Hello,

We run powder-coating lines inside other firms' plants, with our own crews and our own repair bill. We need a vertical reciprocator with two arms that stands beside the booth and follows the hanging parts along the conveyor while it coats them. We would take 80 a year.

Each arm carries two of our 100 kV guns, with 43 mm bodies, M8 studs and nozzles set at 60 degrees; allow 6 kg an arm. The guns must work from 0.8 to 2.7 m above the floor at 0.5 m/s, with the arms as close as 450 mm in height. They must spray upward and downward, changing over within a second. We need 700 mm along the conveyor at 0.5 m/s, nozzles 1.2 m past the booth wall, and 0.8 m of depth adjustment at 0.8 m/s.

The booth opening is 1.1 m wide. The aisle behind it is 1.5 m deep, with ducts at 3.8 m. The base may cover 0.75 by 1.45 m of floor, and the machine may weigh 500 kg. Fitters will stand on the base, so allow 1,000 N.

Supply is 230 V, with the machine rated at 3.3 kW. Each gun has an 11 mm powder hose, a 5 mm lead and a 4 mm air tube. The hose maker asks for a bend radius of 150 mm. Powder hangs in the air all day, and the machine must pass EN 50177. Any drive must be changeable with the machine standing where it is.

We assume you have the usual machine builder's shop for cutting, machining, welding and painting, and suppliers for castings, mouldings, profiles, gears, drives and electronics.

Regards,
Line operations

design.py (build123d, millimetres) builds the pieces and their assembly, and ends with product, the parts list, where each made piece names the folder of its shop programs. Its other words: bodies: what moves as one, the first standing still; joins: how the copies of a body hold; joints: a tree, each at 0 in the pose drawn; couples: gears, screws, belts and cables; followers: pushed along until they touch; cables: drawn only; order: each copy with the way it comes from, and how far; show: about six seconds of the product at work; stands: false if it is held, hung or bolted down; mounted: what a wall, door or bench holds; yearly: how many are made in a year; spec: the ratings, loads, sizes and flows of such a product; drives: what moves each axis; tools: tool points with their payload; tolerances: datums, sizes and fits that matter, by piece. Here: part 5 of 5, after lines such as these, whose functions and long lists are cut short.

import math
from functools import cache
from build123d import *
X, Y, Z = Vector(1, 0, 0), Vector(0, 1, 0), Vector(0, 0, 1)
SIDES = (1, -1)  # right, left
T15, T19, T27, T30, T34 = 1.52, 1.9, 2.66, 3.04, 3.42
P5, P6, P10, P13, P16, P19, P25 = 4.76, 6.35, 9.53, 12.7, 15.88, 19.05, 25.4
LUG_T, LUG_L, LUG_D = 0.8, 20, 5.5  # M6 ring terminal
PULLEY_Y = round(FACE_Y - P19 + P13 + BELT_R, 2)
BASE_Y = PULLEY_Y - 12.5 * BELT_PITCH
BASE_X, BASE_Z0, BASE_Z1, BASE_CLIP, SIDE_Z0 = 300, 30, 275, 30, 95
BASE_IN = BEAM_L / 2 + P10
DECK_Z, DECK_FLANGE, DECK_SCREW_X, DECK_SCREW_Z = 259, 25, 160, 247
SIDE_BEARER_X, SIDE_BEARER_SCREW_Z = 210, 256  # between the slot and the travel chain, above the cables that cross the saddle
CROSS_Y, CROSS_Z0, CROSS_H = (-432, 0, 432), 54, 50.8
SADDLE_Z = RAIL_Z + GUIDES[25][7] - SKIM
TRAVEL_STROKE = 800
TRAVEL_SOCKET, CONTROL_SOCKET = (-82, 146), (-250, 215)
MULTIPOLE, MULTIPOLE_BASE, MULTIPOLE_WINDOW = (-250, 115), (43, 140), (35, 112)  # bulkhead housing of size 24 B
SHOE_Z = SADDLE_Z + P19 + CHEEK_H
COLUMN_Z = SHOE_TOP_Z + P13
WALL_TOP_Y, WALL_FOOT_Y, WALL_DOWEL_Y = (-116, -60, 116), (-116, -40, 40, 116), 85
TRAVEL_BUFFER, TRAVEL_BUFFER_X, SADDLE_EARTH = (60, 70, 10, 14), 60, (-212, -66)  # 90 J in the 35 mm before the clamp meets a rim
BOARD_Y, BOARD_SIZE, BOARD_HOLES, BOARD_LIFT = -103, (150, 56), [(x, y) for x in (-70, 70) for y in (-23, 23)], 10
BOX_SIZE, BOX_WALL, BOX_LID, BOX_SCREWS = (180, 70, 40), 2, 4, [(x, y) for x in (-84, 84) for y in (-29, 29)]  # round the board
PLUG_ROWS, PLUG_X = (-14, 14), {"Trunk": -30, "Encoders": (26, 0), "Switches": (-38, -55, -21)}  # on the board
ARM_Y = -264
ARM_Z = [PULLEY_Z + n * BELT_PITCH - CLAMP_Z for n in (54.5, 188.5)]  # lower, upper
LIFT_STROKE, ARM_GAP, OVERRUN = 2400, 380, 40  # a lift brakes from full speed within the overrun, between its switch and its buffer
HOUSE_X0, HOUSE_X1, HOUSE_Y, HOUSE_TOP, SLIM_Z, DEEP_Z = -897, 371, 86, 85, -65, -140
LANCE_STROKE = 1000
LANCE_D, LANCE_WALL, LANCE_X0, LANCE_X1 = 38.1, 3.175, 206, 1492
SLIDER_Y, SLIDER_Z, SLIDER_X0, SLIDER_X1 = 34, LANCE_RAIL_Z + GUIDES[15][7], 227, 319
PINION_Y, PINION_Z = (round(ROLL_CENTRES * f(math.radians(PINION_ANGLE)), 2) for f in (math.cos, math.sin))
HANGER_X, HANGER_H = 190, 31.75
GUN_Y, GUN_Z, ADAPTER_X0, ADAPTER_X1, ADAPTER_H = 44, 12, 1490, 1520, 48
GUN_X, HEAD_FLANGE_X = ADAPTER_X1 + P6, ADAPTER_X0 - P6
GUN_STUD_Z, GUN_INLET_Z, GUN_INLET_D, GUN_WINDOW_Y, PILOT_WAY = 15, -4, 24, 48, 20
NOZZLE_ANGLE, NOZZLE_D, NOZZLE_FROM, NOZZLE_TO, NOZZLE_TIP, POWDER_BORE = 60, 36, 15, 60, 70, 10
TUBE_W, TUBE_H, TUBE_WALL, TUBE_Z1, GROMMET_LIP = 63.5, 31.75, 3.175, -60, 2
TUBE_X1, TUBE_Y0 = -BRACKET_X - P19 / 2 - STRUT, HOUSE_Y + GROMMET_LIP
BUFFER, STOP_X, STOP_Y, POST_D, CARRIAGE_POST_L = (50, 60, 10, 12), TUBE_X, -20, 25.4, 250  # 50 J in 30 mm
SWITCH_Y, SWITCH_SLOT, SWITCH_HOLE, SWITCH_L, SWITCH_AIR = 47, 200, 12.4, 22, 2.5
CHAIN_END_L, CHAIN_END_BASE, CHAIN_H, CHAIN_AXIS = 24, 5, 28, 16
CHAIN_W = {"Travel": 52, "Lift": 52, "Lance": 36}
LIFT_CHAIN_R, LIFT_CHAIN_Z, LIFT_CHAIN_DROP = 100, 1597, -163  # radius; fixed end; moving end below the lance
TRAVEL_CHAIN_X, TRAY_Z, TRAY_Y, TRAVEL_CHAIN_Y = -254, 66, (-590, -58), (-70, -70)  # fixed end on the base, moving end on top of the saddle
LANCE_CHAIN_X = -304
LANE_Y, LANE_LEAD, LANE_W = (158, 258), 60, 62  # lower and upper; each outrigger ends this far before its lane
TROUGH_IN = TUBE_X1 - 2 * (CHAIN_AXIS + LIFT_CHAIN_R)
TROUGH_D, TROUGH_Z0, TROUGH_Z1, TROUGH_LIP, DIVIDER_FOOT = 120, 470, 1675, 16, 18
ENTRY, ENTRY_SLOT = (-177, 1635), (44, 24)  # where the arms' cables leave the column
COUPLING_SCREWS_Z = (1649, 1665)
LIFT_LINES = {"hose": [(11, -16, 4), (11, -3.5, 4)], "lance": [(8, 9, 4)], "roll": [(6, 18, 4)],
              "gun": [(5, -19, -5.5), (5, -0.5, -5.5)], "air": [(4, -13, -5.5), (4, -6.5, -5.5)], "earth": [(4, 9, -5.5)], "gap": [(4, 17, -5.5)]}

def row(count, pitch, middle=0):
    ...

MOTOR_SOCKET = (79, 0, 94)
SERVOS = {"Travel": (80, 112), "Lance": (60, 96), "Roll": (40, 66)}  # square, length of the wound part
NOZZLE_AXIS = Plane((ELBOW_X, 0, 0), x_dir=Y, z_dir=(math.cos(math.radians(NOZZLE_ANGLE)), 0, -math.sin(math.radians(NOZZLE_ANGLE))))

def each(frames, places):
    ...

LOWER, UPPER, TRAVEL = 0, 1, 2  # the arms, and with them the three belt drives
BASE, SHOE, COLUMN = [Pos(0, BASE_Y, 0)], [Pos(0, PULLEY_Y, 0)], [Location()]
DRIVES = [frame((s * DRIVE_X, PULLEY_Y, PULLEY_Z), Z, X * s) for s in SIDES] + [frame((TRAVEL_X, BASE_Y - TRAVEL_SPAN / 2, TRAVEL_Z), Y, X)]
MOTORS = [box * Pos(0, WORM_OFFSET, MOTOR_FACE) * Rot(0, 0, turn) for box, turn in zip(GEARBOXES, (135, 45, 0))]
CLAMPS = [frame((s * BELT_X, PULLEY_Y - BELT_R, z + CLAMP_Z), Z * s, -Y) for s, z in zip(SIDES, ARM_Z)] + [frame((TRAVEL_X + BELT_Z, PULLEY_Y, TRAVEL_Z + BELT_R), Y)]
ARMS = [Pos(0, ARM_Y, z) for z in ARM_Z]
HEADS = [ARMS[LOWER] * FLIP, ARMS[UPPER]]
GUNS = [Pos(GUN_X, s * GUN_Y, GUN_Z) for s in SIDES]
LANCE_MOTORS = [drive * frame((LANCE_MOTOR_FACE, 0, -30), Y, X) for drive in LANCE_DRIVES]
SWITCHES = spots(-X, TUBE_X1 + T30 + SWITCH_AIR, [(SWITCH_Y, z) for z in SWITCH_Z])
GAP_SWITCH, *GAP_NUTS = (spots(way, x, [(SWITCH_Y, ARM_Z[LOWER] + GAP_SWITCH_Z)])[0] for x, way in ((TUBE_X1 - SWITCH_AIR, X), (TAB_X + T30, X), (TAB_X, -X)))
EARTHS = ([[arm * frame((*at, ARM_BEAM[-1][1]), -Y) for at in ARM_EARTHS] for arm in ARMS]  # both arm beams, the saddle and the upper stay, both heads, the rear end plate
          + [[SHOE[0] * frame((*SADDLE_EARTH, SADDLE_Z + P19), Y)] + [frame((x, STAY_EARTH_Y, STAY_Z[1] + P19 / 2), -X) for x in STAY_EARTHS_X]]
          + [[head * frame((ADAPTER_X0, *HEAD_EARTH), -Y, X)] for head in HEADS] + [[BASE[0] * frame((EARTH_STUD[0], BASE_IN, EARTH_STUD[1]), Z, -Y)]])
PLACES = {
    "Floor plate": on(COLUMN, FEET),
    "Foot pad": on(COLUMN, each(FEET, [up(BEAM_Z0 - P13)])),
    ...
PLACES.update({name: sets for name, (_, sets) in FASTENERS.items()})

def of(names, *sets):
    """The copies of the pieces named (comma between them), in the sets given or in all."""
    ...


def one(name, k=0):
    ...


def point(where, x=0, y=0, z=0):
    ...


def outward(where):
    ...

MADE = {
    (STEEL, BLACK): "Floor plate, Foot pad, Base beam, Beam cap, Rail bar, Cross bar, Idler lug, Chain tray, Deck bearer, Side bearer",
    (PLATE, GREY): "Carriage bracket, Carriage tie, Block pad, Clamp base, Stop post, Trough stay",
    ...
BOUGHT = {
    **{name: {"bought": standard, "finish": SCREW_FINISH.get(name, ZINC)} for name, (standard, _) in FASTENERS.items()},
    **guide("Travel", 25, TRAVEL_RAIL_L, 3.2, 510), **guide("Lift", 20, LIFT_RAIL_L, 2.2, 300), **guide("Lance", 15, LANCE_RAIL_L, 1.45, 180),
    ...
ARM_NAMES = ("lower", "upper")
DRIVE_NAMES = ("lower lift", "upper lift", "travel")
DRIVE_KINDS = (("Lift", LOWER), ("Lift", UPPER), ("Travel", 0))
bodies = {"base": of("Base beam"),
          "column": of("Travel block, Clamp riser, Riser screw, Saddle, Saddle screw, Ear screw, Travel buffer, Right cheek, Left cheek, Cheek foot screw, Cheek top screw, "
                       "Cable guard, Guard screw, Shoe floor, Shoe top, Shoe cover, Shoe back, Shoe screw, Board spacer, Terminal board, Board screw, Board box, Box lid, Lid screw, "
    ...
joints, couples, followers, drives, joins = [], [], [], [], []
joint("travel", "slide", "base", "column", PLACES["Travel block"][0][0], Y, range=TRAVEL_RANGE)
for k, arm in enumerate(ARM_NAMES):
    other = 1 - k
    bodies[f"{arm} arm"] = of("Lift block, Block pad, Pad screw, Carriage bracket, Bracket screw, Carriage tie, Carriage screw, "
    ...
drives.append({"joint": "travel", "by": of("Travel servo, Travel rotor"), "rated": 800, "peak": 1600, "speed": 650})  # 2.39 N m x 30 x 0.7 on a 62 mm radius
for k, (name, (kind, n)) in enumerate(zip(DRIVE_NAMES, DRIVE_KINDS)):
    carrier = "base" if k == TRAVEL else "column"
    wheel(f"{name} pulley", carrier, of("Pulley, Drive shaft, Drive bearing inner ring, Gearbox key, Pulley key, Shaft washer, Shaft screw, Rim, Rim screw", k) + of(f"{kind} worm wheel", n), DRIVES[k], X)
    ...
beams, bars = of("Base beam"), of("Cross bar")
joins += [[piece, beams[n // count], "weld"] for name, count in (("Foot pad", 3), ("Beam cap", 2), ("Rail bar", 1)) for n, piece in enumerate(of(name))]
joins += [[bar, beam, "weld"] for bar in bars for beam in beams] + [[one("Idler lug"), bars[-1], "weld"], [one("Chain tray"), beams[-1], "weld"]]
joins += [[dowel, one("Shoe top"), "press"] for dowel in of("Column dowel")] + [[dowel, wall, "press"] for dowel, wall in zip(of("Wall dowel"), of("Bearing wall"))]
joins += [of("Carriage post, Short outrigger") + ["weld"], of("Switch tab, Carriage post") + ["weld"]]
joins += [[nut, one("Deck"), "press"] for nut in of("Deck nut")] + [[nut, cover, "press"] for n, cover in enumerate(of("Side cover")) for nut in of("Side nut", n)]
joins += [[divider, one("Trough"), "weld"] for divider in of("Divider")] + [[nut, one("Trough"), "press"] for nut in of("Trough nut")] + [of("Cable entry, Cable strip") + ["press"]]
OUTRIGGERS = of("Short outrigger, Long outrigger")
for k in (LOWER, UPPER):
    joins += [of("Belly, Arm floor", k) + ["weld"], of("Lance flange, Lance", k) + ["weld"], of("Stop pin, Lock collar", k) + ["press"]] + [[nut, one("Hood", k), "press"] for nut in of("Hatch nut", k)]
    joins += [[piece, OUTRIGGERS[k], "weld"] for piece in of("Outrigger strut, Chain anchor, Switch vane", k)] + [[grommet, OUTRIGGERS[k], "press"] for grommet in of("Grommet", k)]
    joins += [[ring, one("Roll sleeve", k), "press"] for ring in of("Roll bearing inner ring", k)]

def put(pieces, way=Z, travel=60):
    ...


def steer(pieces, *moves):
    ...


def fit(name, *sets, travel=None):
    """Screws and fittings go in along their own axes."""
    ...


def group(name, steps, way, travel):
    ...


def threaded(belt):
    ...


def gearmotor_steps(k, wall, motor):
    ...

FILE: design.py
def pulley_steps(k):
    out = Vector(outward(DRIVES[k]))
    rimmed = put(of("Pulley", k)) + put(of("Rim", k), -out, 12) + fit("Rim screw", k)
    return put(of("Pulley key", k), out, 30) + group(f"{DRIVE_NAMES[k]} pulley", rimmed, out, 32) + put(of("Shaft washer", k), out, 10) + fit("Shaft screw", k)


def idler_steps(k):
    """The belt is laid round the pulley, and round the idler while that is still loose."""
    out, (kind, n), inner, outer = Vector(outward(DRIVES[k])), DRIVE_KINDS[k], of("Idler bearing inner ring", k), of("Idler bearing outer ring", k)
    wheel_steps = (put(of("Idler", k)) + put(of("Rim", 3 + k), -out, 5) + fit("Rim screw", 3 + k) + put([inner[0], outer[0]], -out, 12) + put(of("Idler sleeve", k), -out, 26)
                   + put(of("Idler shim", k), out, 18) + put([inner[1], outer[1]], out, 18) + put(of("Idler cap", k), out, 8))
    screw = steer(of("Idler screw", k), out * 62, Z * 150) if k == TRAVEL else fit("Idler screw", k)
    return group(f"{DRIVE_NAMES[k]} idler", wheel_steps, out, 30) + threaded(of(f"{kind} belt", n)) + screw


def clamp_steps(k):
    out = Vector(outward(CLAMPS[k]))
    return put(of("Clamp plate", k), -out, 12) + put(of("Clamp base", k), out, 20) + fit("Clamp screw", k)


def arm_steps(k):
    name, inner, outer = ARM_NAMES[k], of("Roll bearing inner ring", k), of("Roll bearing outer ring", k)
    collar = put(of("Lock collar", k)) + put(of("Stop pin", k), X, 18) + put(of("Stop ring", k), X, 10)
    slider = (put(of("Slider block", k)) + put(of("Bearing spacer", k), X, 90) + put([inner[0], outer[0]], -X, 10) + put([inner[1], outer[1]], X, 10)
              + put(of("Bearing retainer", k), -X, 10) + put(of("Roll motor plate", k), X, 10) + fit("Retainer screw", k) + fit("Stop screw", k)
              + put(of("Roll gearbox, Roll gearbox shaft, Roll servo, Roll encoder, Roll rotor", k), -X, 35) + fit("Roll gearbox screw", k)
              + put(of("Roll sleeve", k), X, 130) + group(f"{name} collar", collar, -X, 28) + put(of("Roll pinion", k), X, 25) + fit("Pinion screw", k)
              + put(of("Slider plate", k)) + fit("Slider top screw", k) + put(of("Chain hanger", k), -Z, 5) + put(of("Slider chain end", k), -Z, 5) + fit("Hanger screw", k))
    drive = (put(of("Lance drive plate", k)) + put(of("Lance gearbox, Lance gearbox shaft, Lance servo, Lance encoder, Lance rotor", k), -Z, 45) + fit("Lance gearbox screw", k)
             + put(of("Lance pulley", k), Z, 30) + fit("Lance pulley screw", k))
    nose = (put(of("Nose frame", k)) + put(of("Bumper", k)[1:], -X, 12) + put(of("Lance idler bracket", k), -X, 10) + fit("Idler bracket screw", k)
            + put(of("Lance idler, Lance idler hub", k), Z, 10) + fit("Lance idler screw", k) + fit("Lance idler nut", k) + fit("Lance tension screw", k))
    lance = group(f"{name} lance weldment", put(of("Lance", k)) + put(of("Lance flange", k), X, 12), Z, 60) + fit("Ring terminal", 3 + k) + fit("Earth screw", 3 + k)
    pan = group(f"{name} pan weldment", put(of("Arm floor", k)) + put(of("Belly", k), -X, 20), Z, 60) + put(of("Belly chain end", k), Z, 10) + fit("Belly screw", k)
    hood = put(of("Hood", k)) + fit("Hatch nut", k, travel=3)
    steps = (put(of("Arm beam", k)) + put(of("Lance rail", k)) + fit("Lance rail screw", k) + put(of("Lance block", k), X, 220) + fit("Ring terminal", k) + fit("Earth screw", k)
             + put(of("Rear frame", k), -X) + fit("Rear frame screw", k) + put(of("Bumper", k)[:1], X, 12)
             + group(f"{name} lance drive", drive, X, 30) + fit("Drive plate screw", k) + group(f"{name} slider", slider, Z, 100) + fit("Slider screw", k)
             + group(f"{name} nose", nose, X, 80) + fit("Nose frame screw", k) + put(of("Wiper", k), X, 10) + put(of("Nose plate", k), X, 10) + fit("Nose plate screw", k)
             + group(f"{name} lance", lance, X, 175) + fit("Lock screw", k, travel=40)
             + threaded(of("Lance belt", k)) + put(of("Lance clamp", k), -Y, 8) + fit("Lance clamp screw", k)
             + group(f"{name} pan", pan, -Z, 120) + fit("Pan screw", k) + put(of("Rear cap", k), -X) + fit("Rear cap screw", k))
    guns = [step for pieces in zip(*(of(piece, k) for piece in ("Gun cap", "Gun body", "Gun barrel", "Gun nozzle"))) for step in put(list(pieces), X)]
    return (group(f"{name} arm", steps, Z, 100) + fit("Arm bolt", k)
            + group(f"{name} hood", hood, Z, 220) + fit("Hood screw", k) + put(of("Large hatch, Small hatch, Front hatch", k), -Y) + fit("Hatch screw", k)
            + put(of("Gun adapter", k), X, 25) + fit("Adapter screw", k) + put(of("Gun plate", k), X) + guns + fit("Gun nut", k))


def pad_steps(k):
    return put(of("Block pad", k), -Y) + fit("Pad screw", k) + clamp_steps(k)


def carriage_steps(k):
    name, (right, left) = ARM_NAMES[k], of("Carriage bracket", k)
    weldment = put([OUTRIGGERS[k]]) + put(of("Outrigger strut, Chain anchor, Switch vane", k), X, 10) + (put(of("Carriage post")) + put(of("Switch tab"), X, 10) if k == LOWER else [])
    outrigger = (group(f"{name} outrigger weldment", weldment, Z, 60) + put(of("Lift chain end", k), -X, 10) + fit("Anchor screw", k) + put(of("Grommet", k)[:1], Y, 10)
                 + put(of("Grommet", k)[1:], -Y, 10) + (fit("Lift buffer", 2) + fit("Limit switch", 1, travel=12) + fit("Switch nut", 1, travel=16) if k == LOWER else []))
    steps = (put(of("Carriage tie", k)) + put([right], X, 20) + fit("Carriage screw", k) + put([left], -X, 20)
             + group(f"{name} outrigger", outrigger, -X, 100) + fit("Outrigger screw", k))
    return group(f"{name} carriage", steps, -Y, 450) + fit("Bracket screw", k)


caps, covers = of("Beam cap"), of("Side cover")
frame_steps = (put(beams[:1]) + put(bars, -X) + put(beams[1:], -X) + put(caps[::2], -Y) + put(caps[1::2], Y) + put(of("Rail bar")) + put(of("Foot pad"), -Z)
               + put(of("Idler lug"), Y) + put(of("Chain tray"), -X) + put(of("Travel chain end", 0)) + fit("Tray screw"))
saddle_steps = (put(of("Saddle")) + put(of("Right cheek, Left cheek")) + fit("Cheek foot screw") + fit("Travel buffer", travel=16) + put(of("Travel chain end", 1)) + fit("Ear screw")
                + put(of("Ring terminal", TRAVEL)[:1]) + put(of("Earth screw", TRAVEL)[:1]))
shoe_steps = (put(of("Shoe floor")) + put(of("Board box")) + fit("Board spacer", travel=45) + put(of("Terminal board")) + fit("Board screw", travel=35) + put(of("Box lid")) + fit("Lid screw")
              + [step for k in (LOWER, UPPER) for step in group(f"{DRIVE_NAMES[k]} drive", gearmotor_steps(k, one("Bearing wall", k), "Lift motor, Lift brake"), outward(DRIVES[k]), 200)]
              + fit("Wall foot screw") + fit("Wall dowel"))
column_steps = (put(of("Column")) + group("column foot", put(of("Shoe top")) + fit("Column dowel"), -Z, 20) + fit("Column screw") + put(of("Lift rail"), -Y) + fit("Lift rail screw")
                + put(of("Lift block", LOWER), Z, 2400) + put(of("Lift block", UPPER), Z, 520) + put(of("Tension block", LOWER, UPPER), Z, 120)
                + put(of("Top cap")) + fit("Cap screw") + fit("Tension screw", LOWER, UPPER) + fit("Cover spacer"))
inner_screws = of("Wall top screw")[1::len(WALL_TOP_Y)]  # they come from the front, under the lift blocks
foot_steps = put([screw for screw in of("Wall top screw") if screw not in inner_screws], Z, 32) + steer(inner_screws, Z * 32, -Y * 100)
left_cover_steps = put(of("Left column cover")) + put(of("Limit switch", 0), X, 15) + fit("Switch nut", 0, travel=18)
trough_steps = (group("trough weldment", put(of("Trough")) + put(of("Divider"), X, 125), Z, 60) + fit("Trough nut", travel=3) + put(of("Lift chain end", 2), X, 125) + fit("Trough screw")
                + put(of("Hose coupling"), X, 125) + put(of("Hose saddle"), Z, 60) + fit("Coupling screw"))
rear_end_steps = (put(of("Rear end plate")) + fit("Travel socket") + fit("Control socket") + put(of("Multipole socket"), Y, 15) + fit("Multipole screw")
                  + fit("Ring terminal", 5) + fit("Earth stud") + fit("Earth nut", travel=20))
order = (put(of("Floor plate")) + fit("Tie stud") + group("frame", frame_steps, Z, 60) + fit("Jack screw") + fit("Tie nut", travel=20)
         + put(of("Travel rail")) + fit("Travel rail screw") + put(of("Travel block"), Y, 580)
         + group("travel drive", gearmotor_steps(TRAVEL, one("Travel wall"), "Travel servo") + pulley_steps(TRAVEL), Z, 150) + fit("Travel wall screw")
         + put(of("Tension block", TRAVEL), Z, 120) + idler_steps(TRAVEL) + clamp_steps(TRAVEL) + put(of("Clamp riser"))
         + group("saddle", saddle_steps, Z, 60) + fit("Saddle screw") + fit("Riser screw")
         + put(of("Front end plate"), -Y) + group("rear end", rear_end_steps, Y, 60)
         + fit("End bolt") + fit("Tension screw", TRAVEL) + put(of("Deck bearer")) + group("deck", put(of("Deck")) + fit("Deck nut", travel=3), Z, 60) + fit("Bearer screw")
         + put(of("Side bearer")) + fit("Side bearer screw")
         + group("shoe", shoe_steps, Z, 60) + fit("Cheek top screw") + pulley_steps(LOWER) + pulley_steps(UPPER) + put(of("Cable guard"), Y, 80) + fit("Guard screw")
         + [step for n, s in enumerate(SIDES) for step in group(f"side {n + 1}", put([covers[n]]) + fit("Side nut", n, travel=3), X * s, 120)] + fit("End screw")
         + group("column", column_steps, Z, 330) + foot_steps + fit("Cap plug")
         + idler_steps(LOWER) + idler_steps(UPPER) + pad_steps(LOWER) + pad_steps(UPPER)
         + put(of("Right column cover"), X, 120) + group("left cover", left_cover_steps, -X, 120) + put(of("Shoe cover"), -Y, 300) + put(of("Shoe back"), Y) + fit("Shoe screw")
         + fit("Cover screw") + put(of("Stop post"), -X) + fit("Post screw") + fit("Lift buffer", 0, 1)
         + carriage_steps(LOWER) + carriage_steps(UPPER) + arm_steps(LOWER) + arm_steps(UPPER) + put(of("Corner strip, Cable strip"), Y) + put(of("Cable entry"), Y, 10) + fit("Cover rear screw")
         + put(of("Trough stay"), Y) + fit("Stay screw") + put(of("Ring terminal", TRAVEL)[1:]) + put(of("Earth screw", TRAVEL)[1:])
         + group("trough", trough_steps, -X, 120) + fit("Stay end screw") + put(of("Service cover"), Y) + fit("Service screw"))


def way(body, d, *corners, origin=Location()):
    """A cable's way on one body, its corners rounded to three diameters."""
    corners = [Vector(point(origin, *corner)) for corner in corners]
    runs = [(b - a).normalized() for a, b in zip(corners, corners[1:])]
    marks = [(corners[0], runs[0])]
    for corner, before, after in zip(corners[1:], runs, runs[1:]):
        setback = 3 * d * math.tan(math.radians(before.get_angle(after)) / 2)
        marks += [(corner - before * setback, before), (corner + after * setback, after)]
    return [mark(body, *pair) for pair in marks + [(corners[-1], runs[-1])]]


def mark(body, at, heading):
    return [body, [round(c, 2) for c in at], [round(c, 4) for c in heading]]


def chain_way(fixed, start, moving, end, out, slack, free=None):
    """Through a drag chain whose links leave both brackets toward out, with that much straight between them."""
    start, end, inward = Vector(start) + out * CHAIN_END_L / 2, Vector(end) + out * CHAIN_END_L / 2, -out
    depth = (start.dot(out) + end.dot(out) + slack) / 2
    first, last = (at + out * (depth - at.dot(out)) for at in (start, end))
    bend = [mark(fixed, (first + last) / 2 + out * (last - first).length / 2, (last - first).normalized()), mark(fixed, last, inward)]
    return [mark(fixed, start, out), mark(fixed, first, out)] + ([mark(moving, end + out * free, inward)] if free else bend) + [mark(moving, end, inward)]


def travel_chain(x, layer):
    return chain_way("base", (x, BASE_Y + TRAVEL_CHAIN_Y[0], TRAY_Z + CHAIN_AXIS - layer), "column", (x, PULLEY_Y + TRAVEL_CHAIN_Y[1], SADDLE_Z + P19 + CHAIN_AXIS + layer),
                     -Y, TRAVEL_STROKE / 2 + 40)


def lift_chain(k, v, layer):
    y = LANE_Y[k] + v
    return chain_way("column", (TROUGH_IN + CHAIN_AXIS - layer, y, LIFT_CHAIN_Z), f"{ARM_NAMES[k]} arm", (TUBE_X1 - CHAIN_AXIS + layer, y, ARM_Z[k] + LIFT_CHAIN_DROP), -Z,
                     LIFT_STROKE / 2 + 40 + 150 * k, free=25 + ARM_GAP * k)


def lance_chain(k, y, layer):
    return chain_way(f"{ARM_NAMES[k]} arm", point(ARMS[k], LANCE_CHAIN_X, y, DEEP_Z + T19 + CHAIN_AXIS - layer),
                     f"{ARM_NAMES[k]} slider", point(ARMS[k], HANGER_X, y, SLIDER_Z - HANGER_H - CHAIN_AXIS + layer), -X, LANCE_STROKE / 2 + 24)


def to_shoe(d, inlet, x, layer, y, z, *corners):
    """From a socket through the travel chain (lane x), and up the cable guard (at y) to z."""
    (u, w), low, high, over = inlet, TRAY_Z + CHAIN_AXIS - layer, SADDLE_Z + P19 + CHAIN_AXIS + layer, SADDLE_Z + P19 + 9 + layer
    y += PULLEY_Y
    return (way("base", d, (u, BASE_IN, w), (u, BASE_IN - 20, w), (x, 400, low), (x, TRAVEL_CHAIN_Y[0], low), origin=BASE[0]) + travel_chain(x, layer)
            + way("column", d, (x, PULLEY_Y - 60, high), (x, PULLEY_Y - 30, high), (x, PULLEY_Y + 30, over), (x, y, over), (RISER_X, y, over), (RISER_X, y, z), *corners))


def to_trough(k, line, x, y, riser):
    """Corners up the cable way (at x), out and along the upper stay (at y), and over the trough's side into a lift chain."""
    return [(x, WAY_Y, COLUMN_Z + 70), (x, WAY_Y, ENTRY[1]), (x, y, ENTRY[1]), (riser, y, ENTRY[1])] + over_trough(k, line, riser, y)


def over_trough(k, line, x, y):
    _, v, layer = line
    lane, chain_x, z = LANE_Y[k] + v, TROUGH_IN + CHAIN_AXIS - layer, TROUGH_Z1 + 25 - 2 * layer
    return [(x, y, z), (x, lane, z), (chain_x, lane, z), (chain_x, lane, LIFT_CHAIN_Z)]


def from_coupling(k, line):
    d, v, layer = line
    return way("column", d, *[(TROUGH_IN + CHAIN_AXIS - layer, LANE_Y[k] + v, z) for z in (COUPLING_SCREWS_Z[1], LIFT_CHAIN_Z)])


def to_arm(k, line, x, z, *corners):
    """Through the lift chain and the outrigger (at x, z) into the housing."""
    d, v, layer = line
    chain_x, lane = TUBE_X1 - CHAIN_AXIS + layer, LANE_Y[k] - ARM_Y
    return lift_chain(k, v, layer) + way(f"{ARM_NAMES[k]} arm", d, (chain_x, lane + v, LIFT_CHAIN_DROP), (chain_x, lane + v, z), (x, lane - LANE_LEAD + 4, z), *corners, origin=ARMS[k])


def to_slider(k, line, x, z, y, layer):
    """On through the lance chain, in lane y."""
    low = DEEP_Z + T19 + CHAIN_AXIS - layer
    return to_arm(k, line, x, z, (x, y, z), (LANCE_CHAIN_X + 20, y, low), (LANCE_CHAIN_X, y, low)) + lance_chain(k, y, layer)


def to_head(k, d, y, z, *corners):
    """Through the lance, where it twists."""
    twist = [point(Rot(-30 * n * (k == LOWER), 0, 0), LANCE_X1 - 120 * (n + 2), y, z) for n in reversed(range(7))]
    return [mark(f"{ARM_NAMES[k]} slider", point(ARMS[k], SLIDER_X0, y, z), X)] + way(f"{ARM_NAMES[k]} head", d, *twist, (LANCE_X1 - 40, y, z), *corners, origin=HEADS[k])


def to_gun(k, d, side, y, z, inlet):
    u, w = side * (GUN_Y + inlet[0]), GUN_Z + GUN_INLET_Z + inlet[1]
    return to_head(k, d, side * y, z, (ADAPTER_X0 + 9, side * y, min(w, 3)), (ADAPTER_X1 - 3, u, w), (GUN_X + 20, u, w))


def cable(d, finish, through):
    cables.append({"d": d, "finish": finish, "through": through})


# Supply, from the cabinet (230 V, 16 A breaker, a fused drive for each motor; left out) through three sockets, none of which takes another's plug.
# Its stop button, the gate of the fence that guards the open belts, and the three limit switches cut every drive and the guns, and drop both brakes.
# All cables are screened and rated for drag chains; each runs unbroken from its socket to the keyed plug on its motor:
#   230 V three-phase, 5 A each, lift converters: multipole modules 1 and 2, 4 x 0.75 + 4 x 0.34 mm2, to the lift motors, their 24 V 0.8 A brakes and their thermal protectors
#   230 V, 8 A peak, lance drives: modules 3 and 4, 4 x 0.75 mm2 with the encoder's pair, to the lance servos
#   230 V, 3 A peak, roll drives: modules 5 and 6, 4 x 0.34 mm2 with the encoder's pair, to the roll servos; their earth cores bond the sliders
#   230 V, 14 A peak, travel drive: travel socket, 4 x 1.5 mm2 with the encoder's pair, to the travel servo
#   24 V, 0.5 A, control supply: control socket, 7 x 2 x 0.14 mm2, to the terminal board, which fuses it for both lift encoders (clock and data in pairs) and the limit switches
#   12 V, 1 A, gun controllers, and rinsing air at 1 bar: with the powder hoses over the saddles to each arm's coupling; from there a hose, a lead and an air tube to each gun
#   Earth, 4 mm2: from the M6 stud on the rear end plate to the saddle, whose bolted joints are bare up to the stay; from there to each arm's beam, and on to its lance's flange.
#     The screw seats of all covers, strips, end plates, hoods, hatches, caps, nose plates, hose saddles and the cable guard are bare too, so that none can hold a charge
# Gun leads and the lances' earth leads are also rated for a twist of 180 degrees a metre; all lines through a lance are connected free of twist at the middle of its roll
cables = []
POWER, SIGNAL, EARTH, HOSE, AIR = "orange rubber", "grey rubber", "#9ab82a rubber", "#dfe3e6 plastic", "#3a78c2 plastic"
PLUG_Z, PLUG_Y = SHOE_Z + P13 + BOX_WALL + BOARD_LIFT + 11, [PULLEY_Y + BOARD_Y + v for v in PLUG_ROWS]
RISER_X, WAY_Y, TUBE_ROWS = -186, 64, (-68.6, -80.5)
MODULES = [(MULTIPOLE[0], z) for z in row(6, 15, MULTIPOLE[1])]
lugs = [[point(where, LUG_L, 0, LUG_D / 2) for where in places] for places in EARTHS]
(x, z), rest = TRAVEL_SOCKET, CROSS_Z0 + CROSS_H + 4.5  # the travel servo's cable is tied down on two cross bars
cable(9, POWER, way("base", 9, *[(x, BASE_Y + y, level) for y, level in ((BASE_IN, z), (560, z), (480, rest), (-60, rest), (-180, z))], point(MOTORS[TRAVEL], z=SERVOS["Travel"][1] + 34)))
stud, lug, x, layer = lugs[-1][0], lugs[TRAVEL][0], SADDLE_EARTH[0] - 24, -5.5
low, high = TRAY_Z + CHAIN_AXIS - layer, SADDLE_Z + P19 + CHAIN_AXIS + layer
cable(4, EARTH, way("base", 4, stud, (*stud[:2], low + 14), (stud[0], BASE_Y + 400, low + 30), (x, BASE_Y + 300, low), (x, BASE_Y + TRAVEL_CHAIN_Y[0], low))
      + travel_chain(x, layer) + way("column", 4, (x, PULLEY_Y - 60, high), (x, lug[1] + 16, high), (lug[0], lug[1] + 16, lug[2]), lug))
cable(8, SIGNAL, to_shoe(8, CONTROL_SOCKET, -245, -5.5, 77.5, 385, (-130, PULLEY_Y + 77.5, 385), (-130, PULLEY_Y + 77.5, 310), (-130, PLUG_Y[0], 310), (-130, PLUG_Y[0], 375),
                         (PLUG_X["Trunk"], PLUG_Y[0], 375), (PLUG_X["Trunk"], PLUG_Y[0], PLUG_Z)))


def to_board(n, y):
    """A switch's lead: down the cable guard (at y), through the wall's window and over the gearbox's mount."""
    x, plug = (-144, -138, -150)[n], PLUG_X["Switches"][n]
    return [(RISER_X, y, COLUMN_Z + 10), (RISER_X, y, 400), (x, y, 400), (x, PULLEY_Y + 50, 428), (x, PLUG_Y[1], 428), (plug, PLUG_Y[1], 440 + plug), (plug, PLUG_Y[1], PLUG_Z)]


line, tail = LIFT_LINES["gap"][0], point(GAP_SWITCH, z=-SWITCH_L)
chain_x, lane, z = TUBE_X1 - CHAIN_AXIS + line[2], LANE_Y[LOWER] + line[1], ARM_Z[LOWER] + TUBE_Z1 + 3
cable(4, SIGNAL, way("column", 4, *reversed(to_board(2, WAY_Y)), *to_trough(LOWER, line, -161, 337, -372)) + lift_chain(LOWER, *line[1:])
      + way("lower arm", 4, (chain_x, lane, ARM_Z[LOWER] + LIFT_CHAIN_DROP), (chain_x, lane, z), (tail[0] - 14, SWITCH_Y, z), (tail[0] - 14, *tail[1:]), tail))
for k, (arm, s) in enumerate(zip(ARM_NAMES, SIDES)):
    inlet, y, z = point(MOTORS[k], *MOTOR_SOCKET), 95.5 + 9.5 * k, 350 + 15 * k
    cable(9, POWER, to_shoe(9, MODULES[k], -251 - 10 * k, 4.5, y, z, (inlet[0], PULLEY_Y + y, z), (*inlet[:2], 470), inlet))
    top, plug = point(MOTORS[k], z=305), PLUG_X["Encoders"][k]
    cable(6, SIGNAL, way("column", 6, top, (*top[:2], top[2] + 25), (4 * s, -52, top[2] + 25), (4 * s, -52, 375), (plug, PLUG_Y[1], 375), (plug, PLUG_Y[1], PLUG_Z)))
    tail, y = point(SWITCHES[k], z=-SWITCH_L), (54, 36)[k]
    cable(4, SIGNAL, way("column", 4, tail, (tail[0] + 12, *tail[1:]), (tail[0] + 12, y, tail[2] - 30), *to_board(k, y)))
    line, servo, z = LIFT_LINES["lance"][0], point(ARMS[k].inverse() * LANCE_MOTORS[k], z=SERVOS["Lance"][1] + 34), TUBE_ROWS[0]
    cable(8, POWER, to_shoe(8, MODULES[2 + k], -241 - 30 * k, 4.5, 86.5 + 27.5 * k, COLUMN_Z, *to_trough(k, line, -193 + 9 * k, 306 + 10 * k, -352 - 30 * k))
          + to_arm(k, line, -273, z, (-273, servo[1], z), (-400, *servo[1:]), servo))
    line = LIFT_LINES["roll"][0]
    cable(6, POWER, to_shoe(6, MODULES[4 + k], -258 - 10 * k, -5.5, 121.3 + 6.3 * k, COLUMN_Z, *to_trough(k, line, -175.5 + 7.5 * k, 324 + 7 * k, -362 - 30 * k))
          + to_slider(k, line, -262, z, -11.7, -5) + way(f"{arm} slider", 6, (HANGER_X - 11, -11.7, -9.75), (199, -11.7, -9.75), (199, PINION_Y + 20, 4), origin=ARMS[k]))
    line, start, (inlet, outlet) = LIFT_LINES["earth"][0], lugs[TRAVEL][1 + k], (point(ARMS[k].inverse(), *at) for at in lugs[k])
    riser, z, low = start[0] - 14, TUBE_ROWS[1], DEEP_Z + T19 + CHAIN_AXIS + 5
    cable(4, EARTH, way("column", 4, start, (riser, *start[1:]), *over_trough(k, line, riser, start[1])) + to_arm(k, line, inlet[0], z, (inlet[0], -2, z), (inlet[0], -2, inlet[2]), inlet))
    lug = point(HEADS[k].inverse(), *lugs[3 + k][0])
    cable(4, EARTH, way(f"{arm} arm", 4, outlet, (outlet[0], -6.4, outlet[2]), (outlet[0], -6.4, low), (LANCE_CHAIN_X, -6.4, low), origin=ARMS[k]) + lance_chain(k, -6.4, -5)
          + to_head(k, 4, 0, -11.5, (ADAPTER_X0 + 15, 0, -4), (lug[0], lug[1] - 6, lug[2]), lug))
    for n, side in enumerate((-1, 1)):
        for kind, finish, x, z, lane, layer, in_lance, inlet in (("hose", HOSE, -245 - 12 * n, TUBE_ROWS[1], 6 * side, 4, (5.6, 3), (3, 2.5)),
                                                                 ("gun", "black rubber", -244 - 6 * n, TUBE_ROWS[0], 5.25 + 2.65 * side, -5, (2.65, -6.5), (3, -5.8)),
                                                                 ("air", AIR, -238.5 - 17 * n, TUBE_ROWS[0], 5.25 + 7.45 * side, -5, (7.45, -6.5), (-2, -6))):
            line = LIFT_LINES[kind][n]
            cable(line[0], finish, from_coupling(k, line) + to_slider(k, line, x, z, lane, layer) + to_gun(k, line[0], side, *in_lance, inlet))
for s, layer in ((s, layer) for s in SIDES for layer in (-10, 10)):
    for through in [travel_chain(TRAVEL_CHAIN_X + s * (CHAIN_W["Travel"] - 3) / 2, layer)] + [
            run for k in (LOWER, UPPER) for run in (lift_chain(k, s * (CHAIN_W["Lift"] - 3) / 2, layer), lance_chain(k, s * (CHAIN_W["Lance"] - 3) / 2, layer))]:
        cable(3, "black plastic", through)

product = {
    "name": "Twin-arm tracking reciprocator for powder coating",
    "yearly": 80,
    "pieces": {**{name: {"folder": name.lower().replace(" ", "_"), "material": material, "finish": finish} for (material, finish), names in MADE.items() for name in names.split(", ")}, **BOUGHT},
    "bodies": bodies,
    "joins": joins,
    "joints": joints,
    "cables": cables,
    "couples": couples,
    "followers": followers,
    "drives": drives,
    "tools": [{"on": one("Gun nozzle", k), "at": point(PLACES["Gun nozzle"][k][0], z=NOZZLE_TIP), "payload_kg": 6} for k in (LOWER, UPPER)],
    "order": order,
    "tolerances": {"together": [["Column", "Shoe top"]]},  # the dowels' holes are reamed with the plate bolted on
    "show": [{"move": {"lower lance": -700, "upper lance": -700, "travel": -500}, "seconds": 1.3},
             {"move": {"lower lift": 500, "upper lift": -700, "lower roll": 180, "upper roll": 180, "lower lance": -100, "upper lance": -100, "travel": -330}, "seconds": 1.4},
             {"move": {"lower lift": -400, "upper lift": -1500, "lower lance": -500, "travel": -150}, "seconds": 1.5},
             {"move": {"lower lift": 700, "upper lift": -400, "lower roll": 0, "upper roll": 0, "upper lance": -500, "lower lance": 0, "travel": 100}, "seconds": 1.8},
             {"move": {"lower lift": 0, "upper lift": 0, "upper lance": 0, "travel": 0}, "seconds": 1.2}],
    "stands": False,
    "mounted": of("Floor plate"),
    "spec": {"grams": 412000, "volts": 230, "watts": 3300,
             "flows": [{"of": "air", "bar": 1, "in": point(gun, 2, 0, GUN_INLET_Z), "out": point(nozzle, z=NOZZLE_TIP - 2), "bore": 3}  # with the powder, from each gun's inlet to its jet
                       for gun, nozzle in zip(each(HEADS, GUNS), each(HEADS, each(GUNS, [NOZZLE_AXIS.location])))],
             "loads": [{"on": one("Deck"), "newtons": 1000, "way": [0, 0, -1], "at": [0, BASE_Y - 150, DECK_Z]},  # a fitter's weight
                       *({"on": cover, "newtons": 1000, "way": [0, 0, -1], "at": [s * SIDE_BEARER_X, BASE_Y, BASE_Z1]} for s, cover in zip(SIDES, of("Side cover"))),
                       {"on": one("Short outrigger"), "newtons": 3100, "way": [0, 0, 1], "at": [STOP_X, STOP_Y, ARM_Z[LOWER] + TUBE_Z1 - TUBE_H]}]},  # a run into the buffer
}
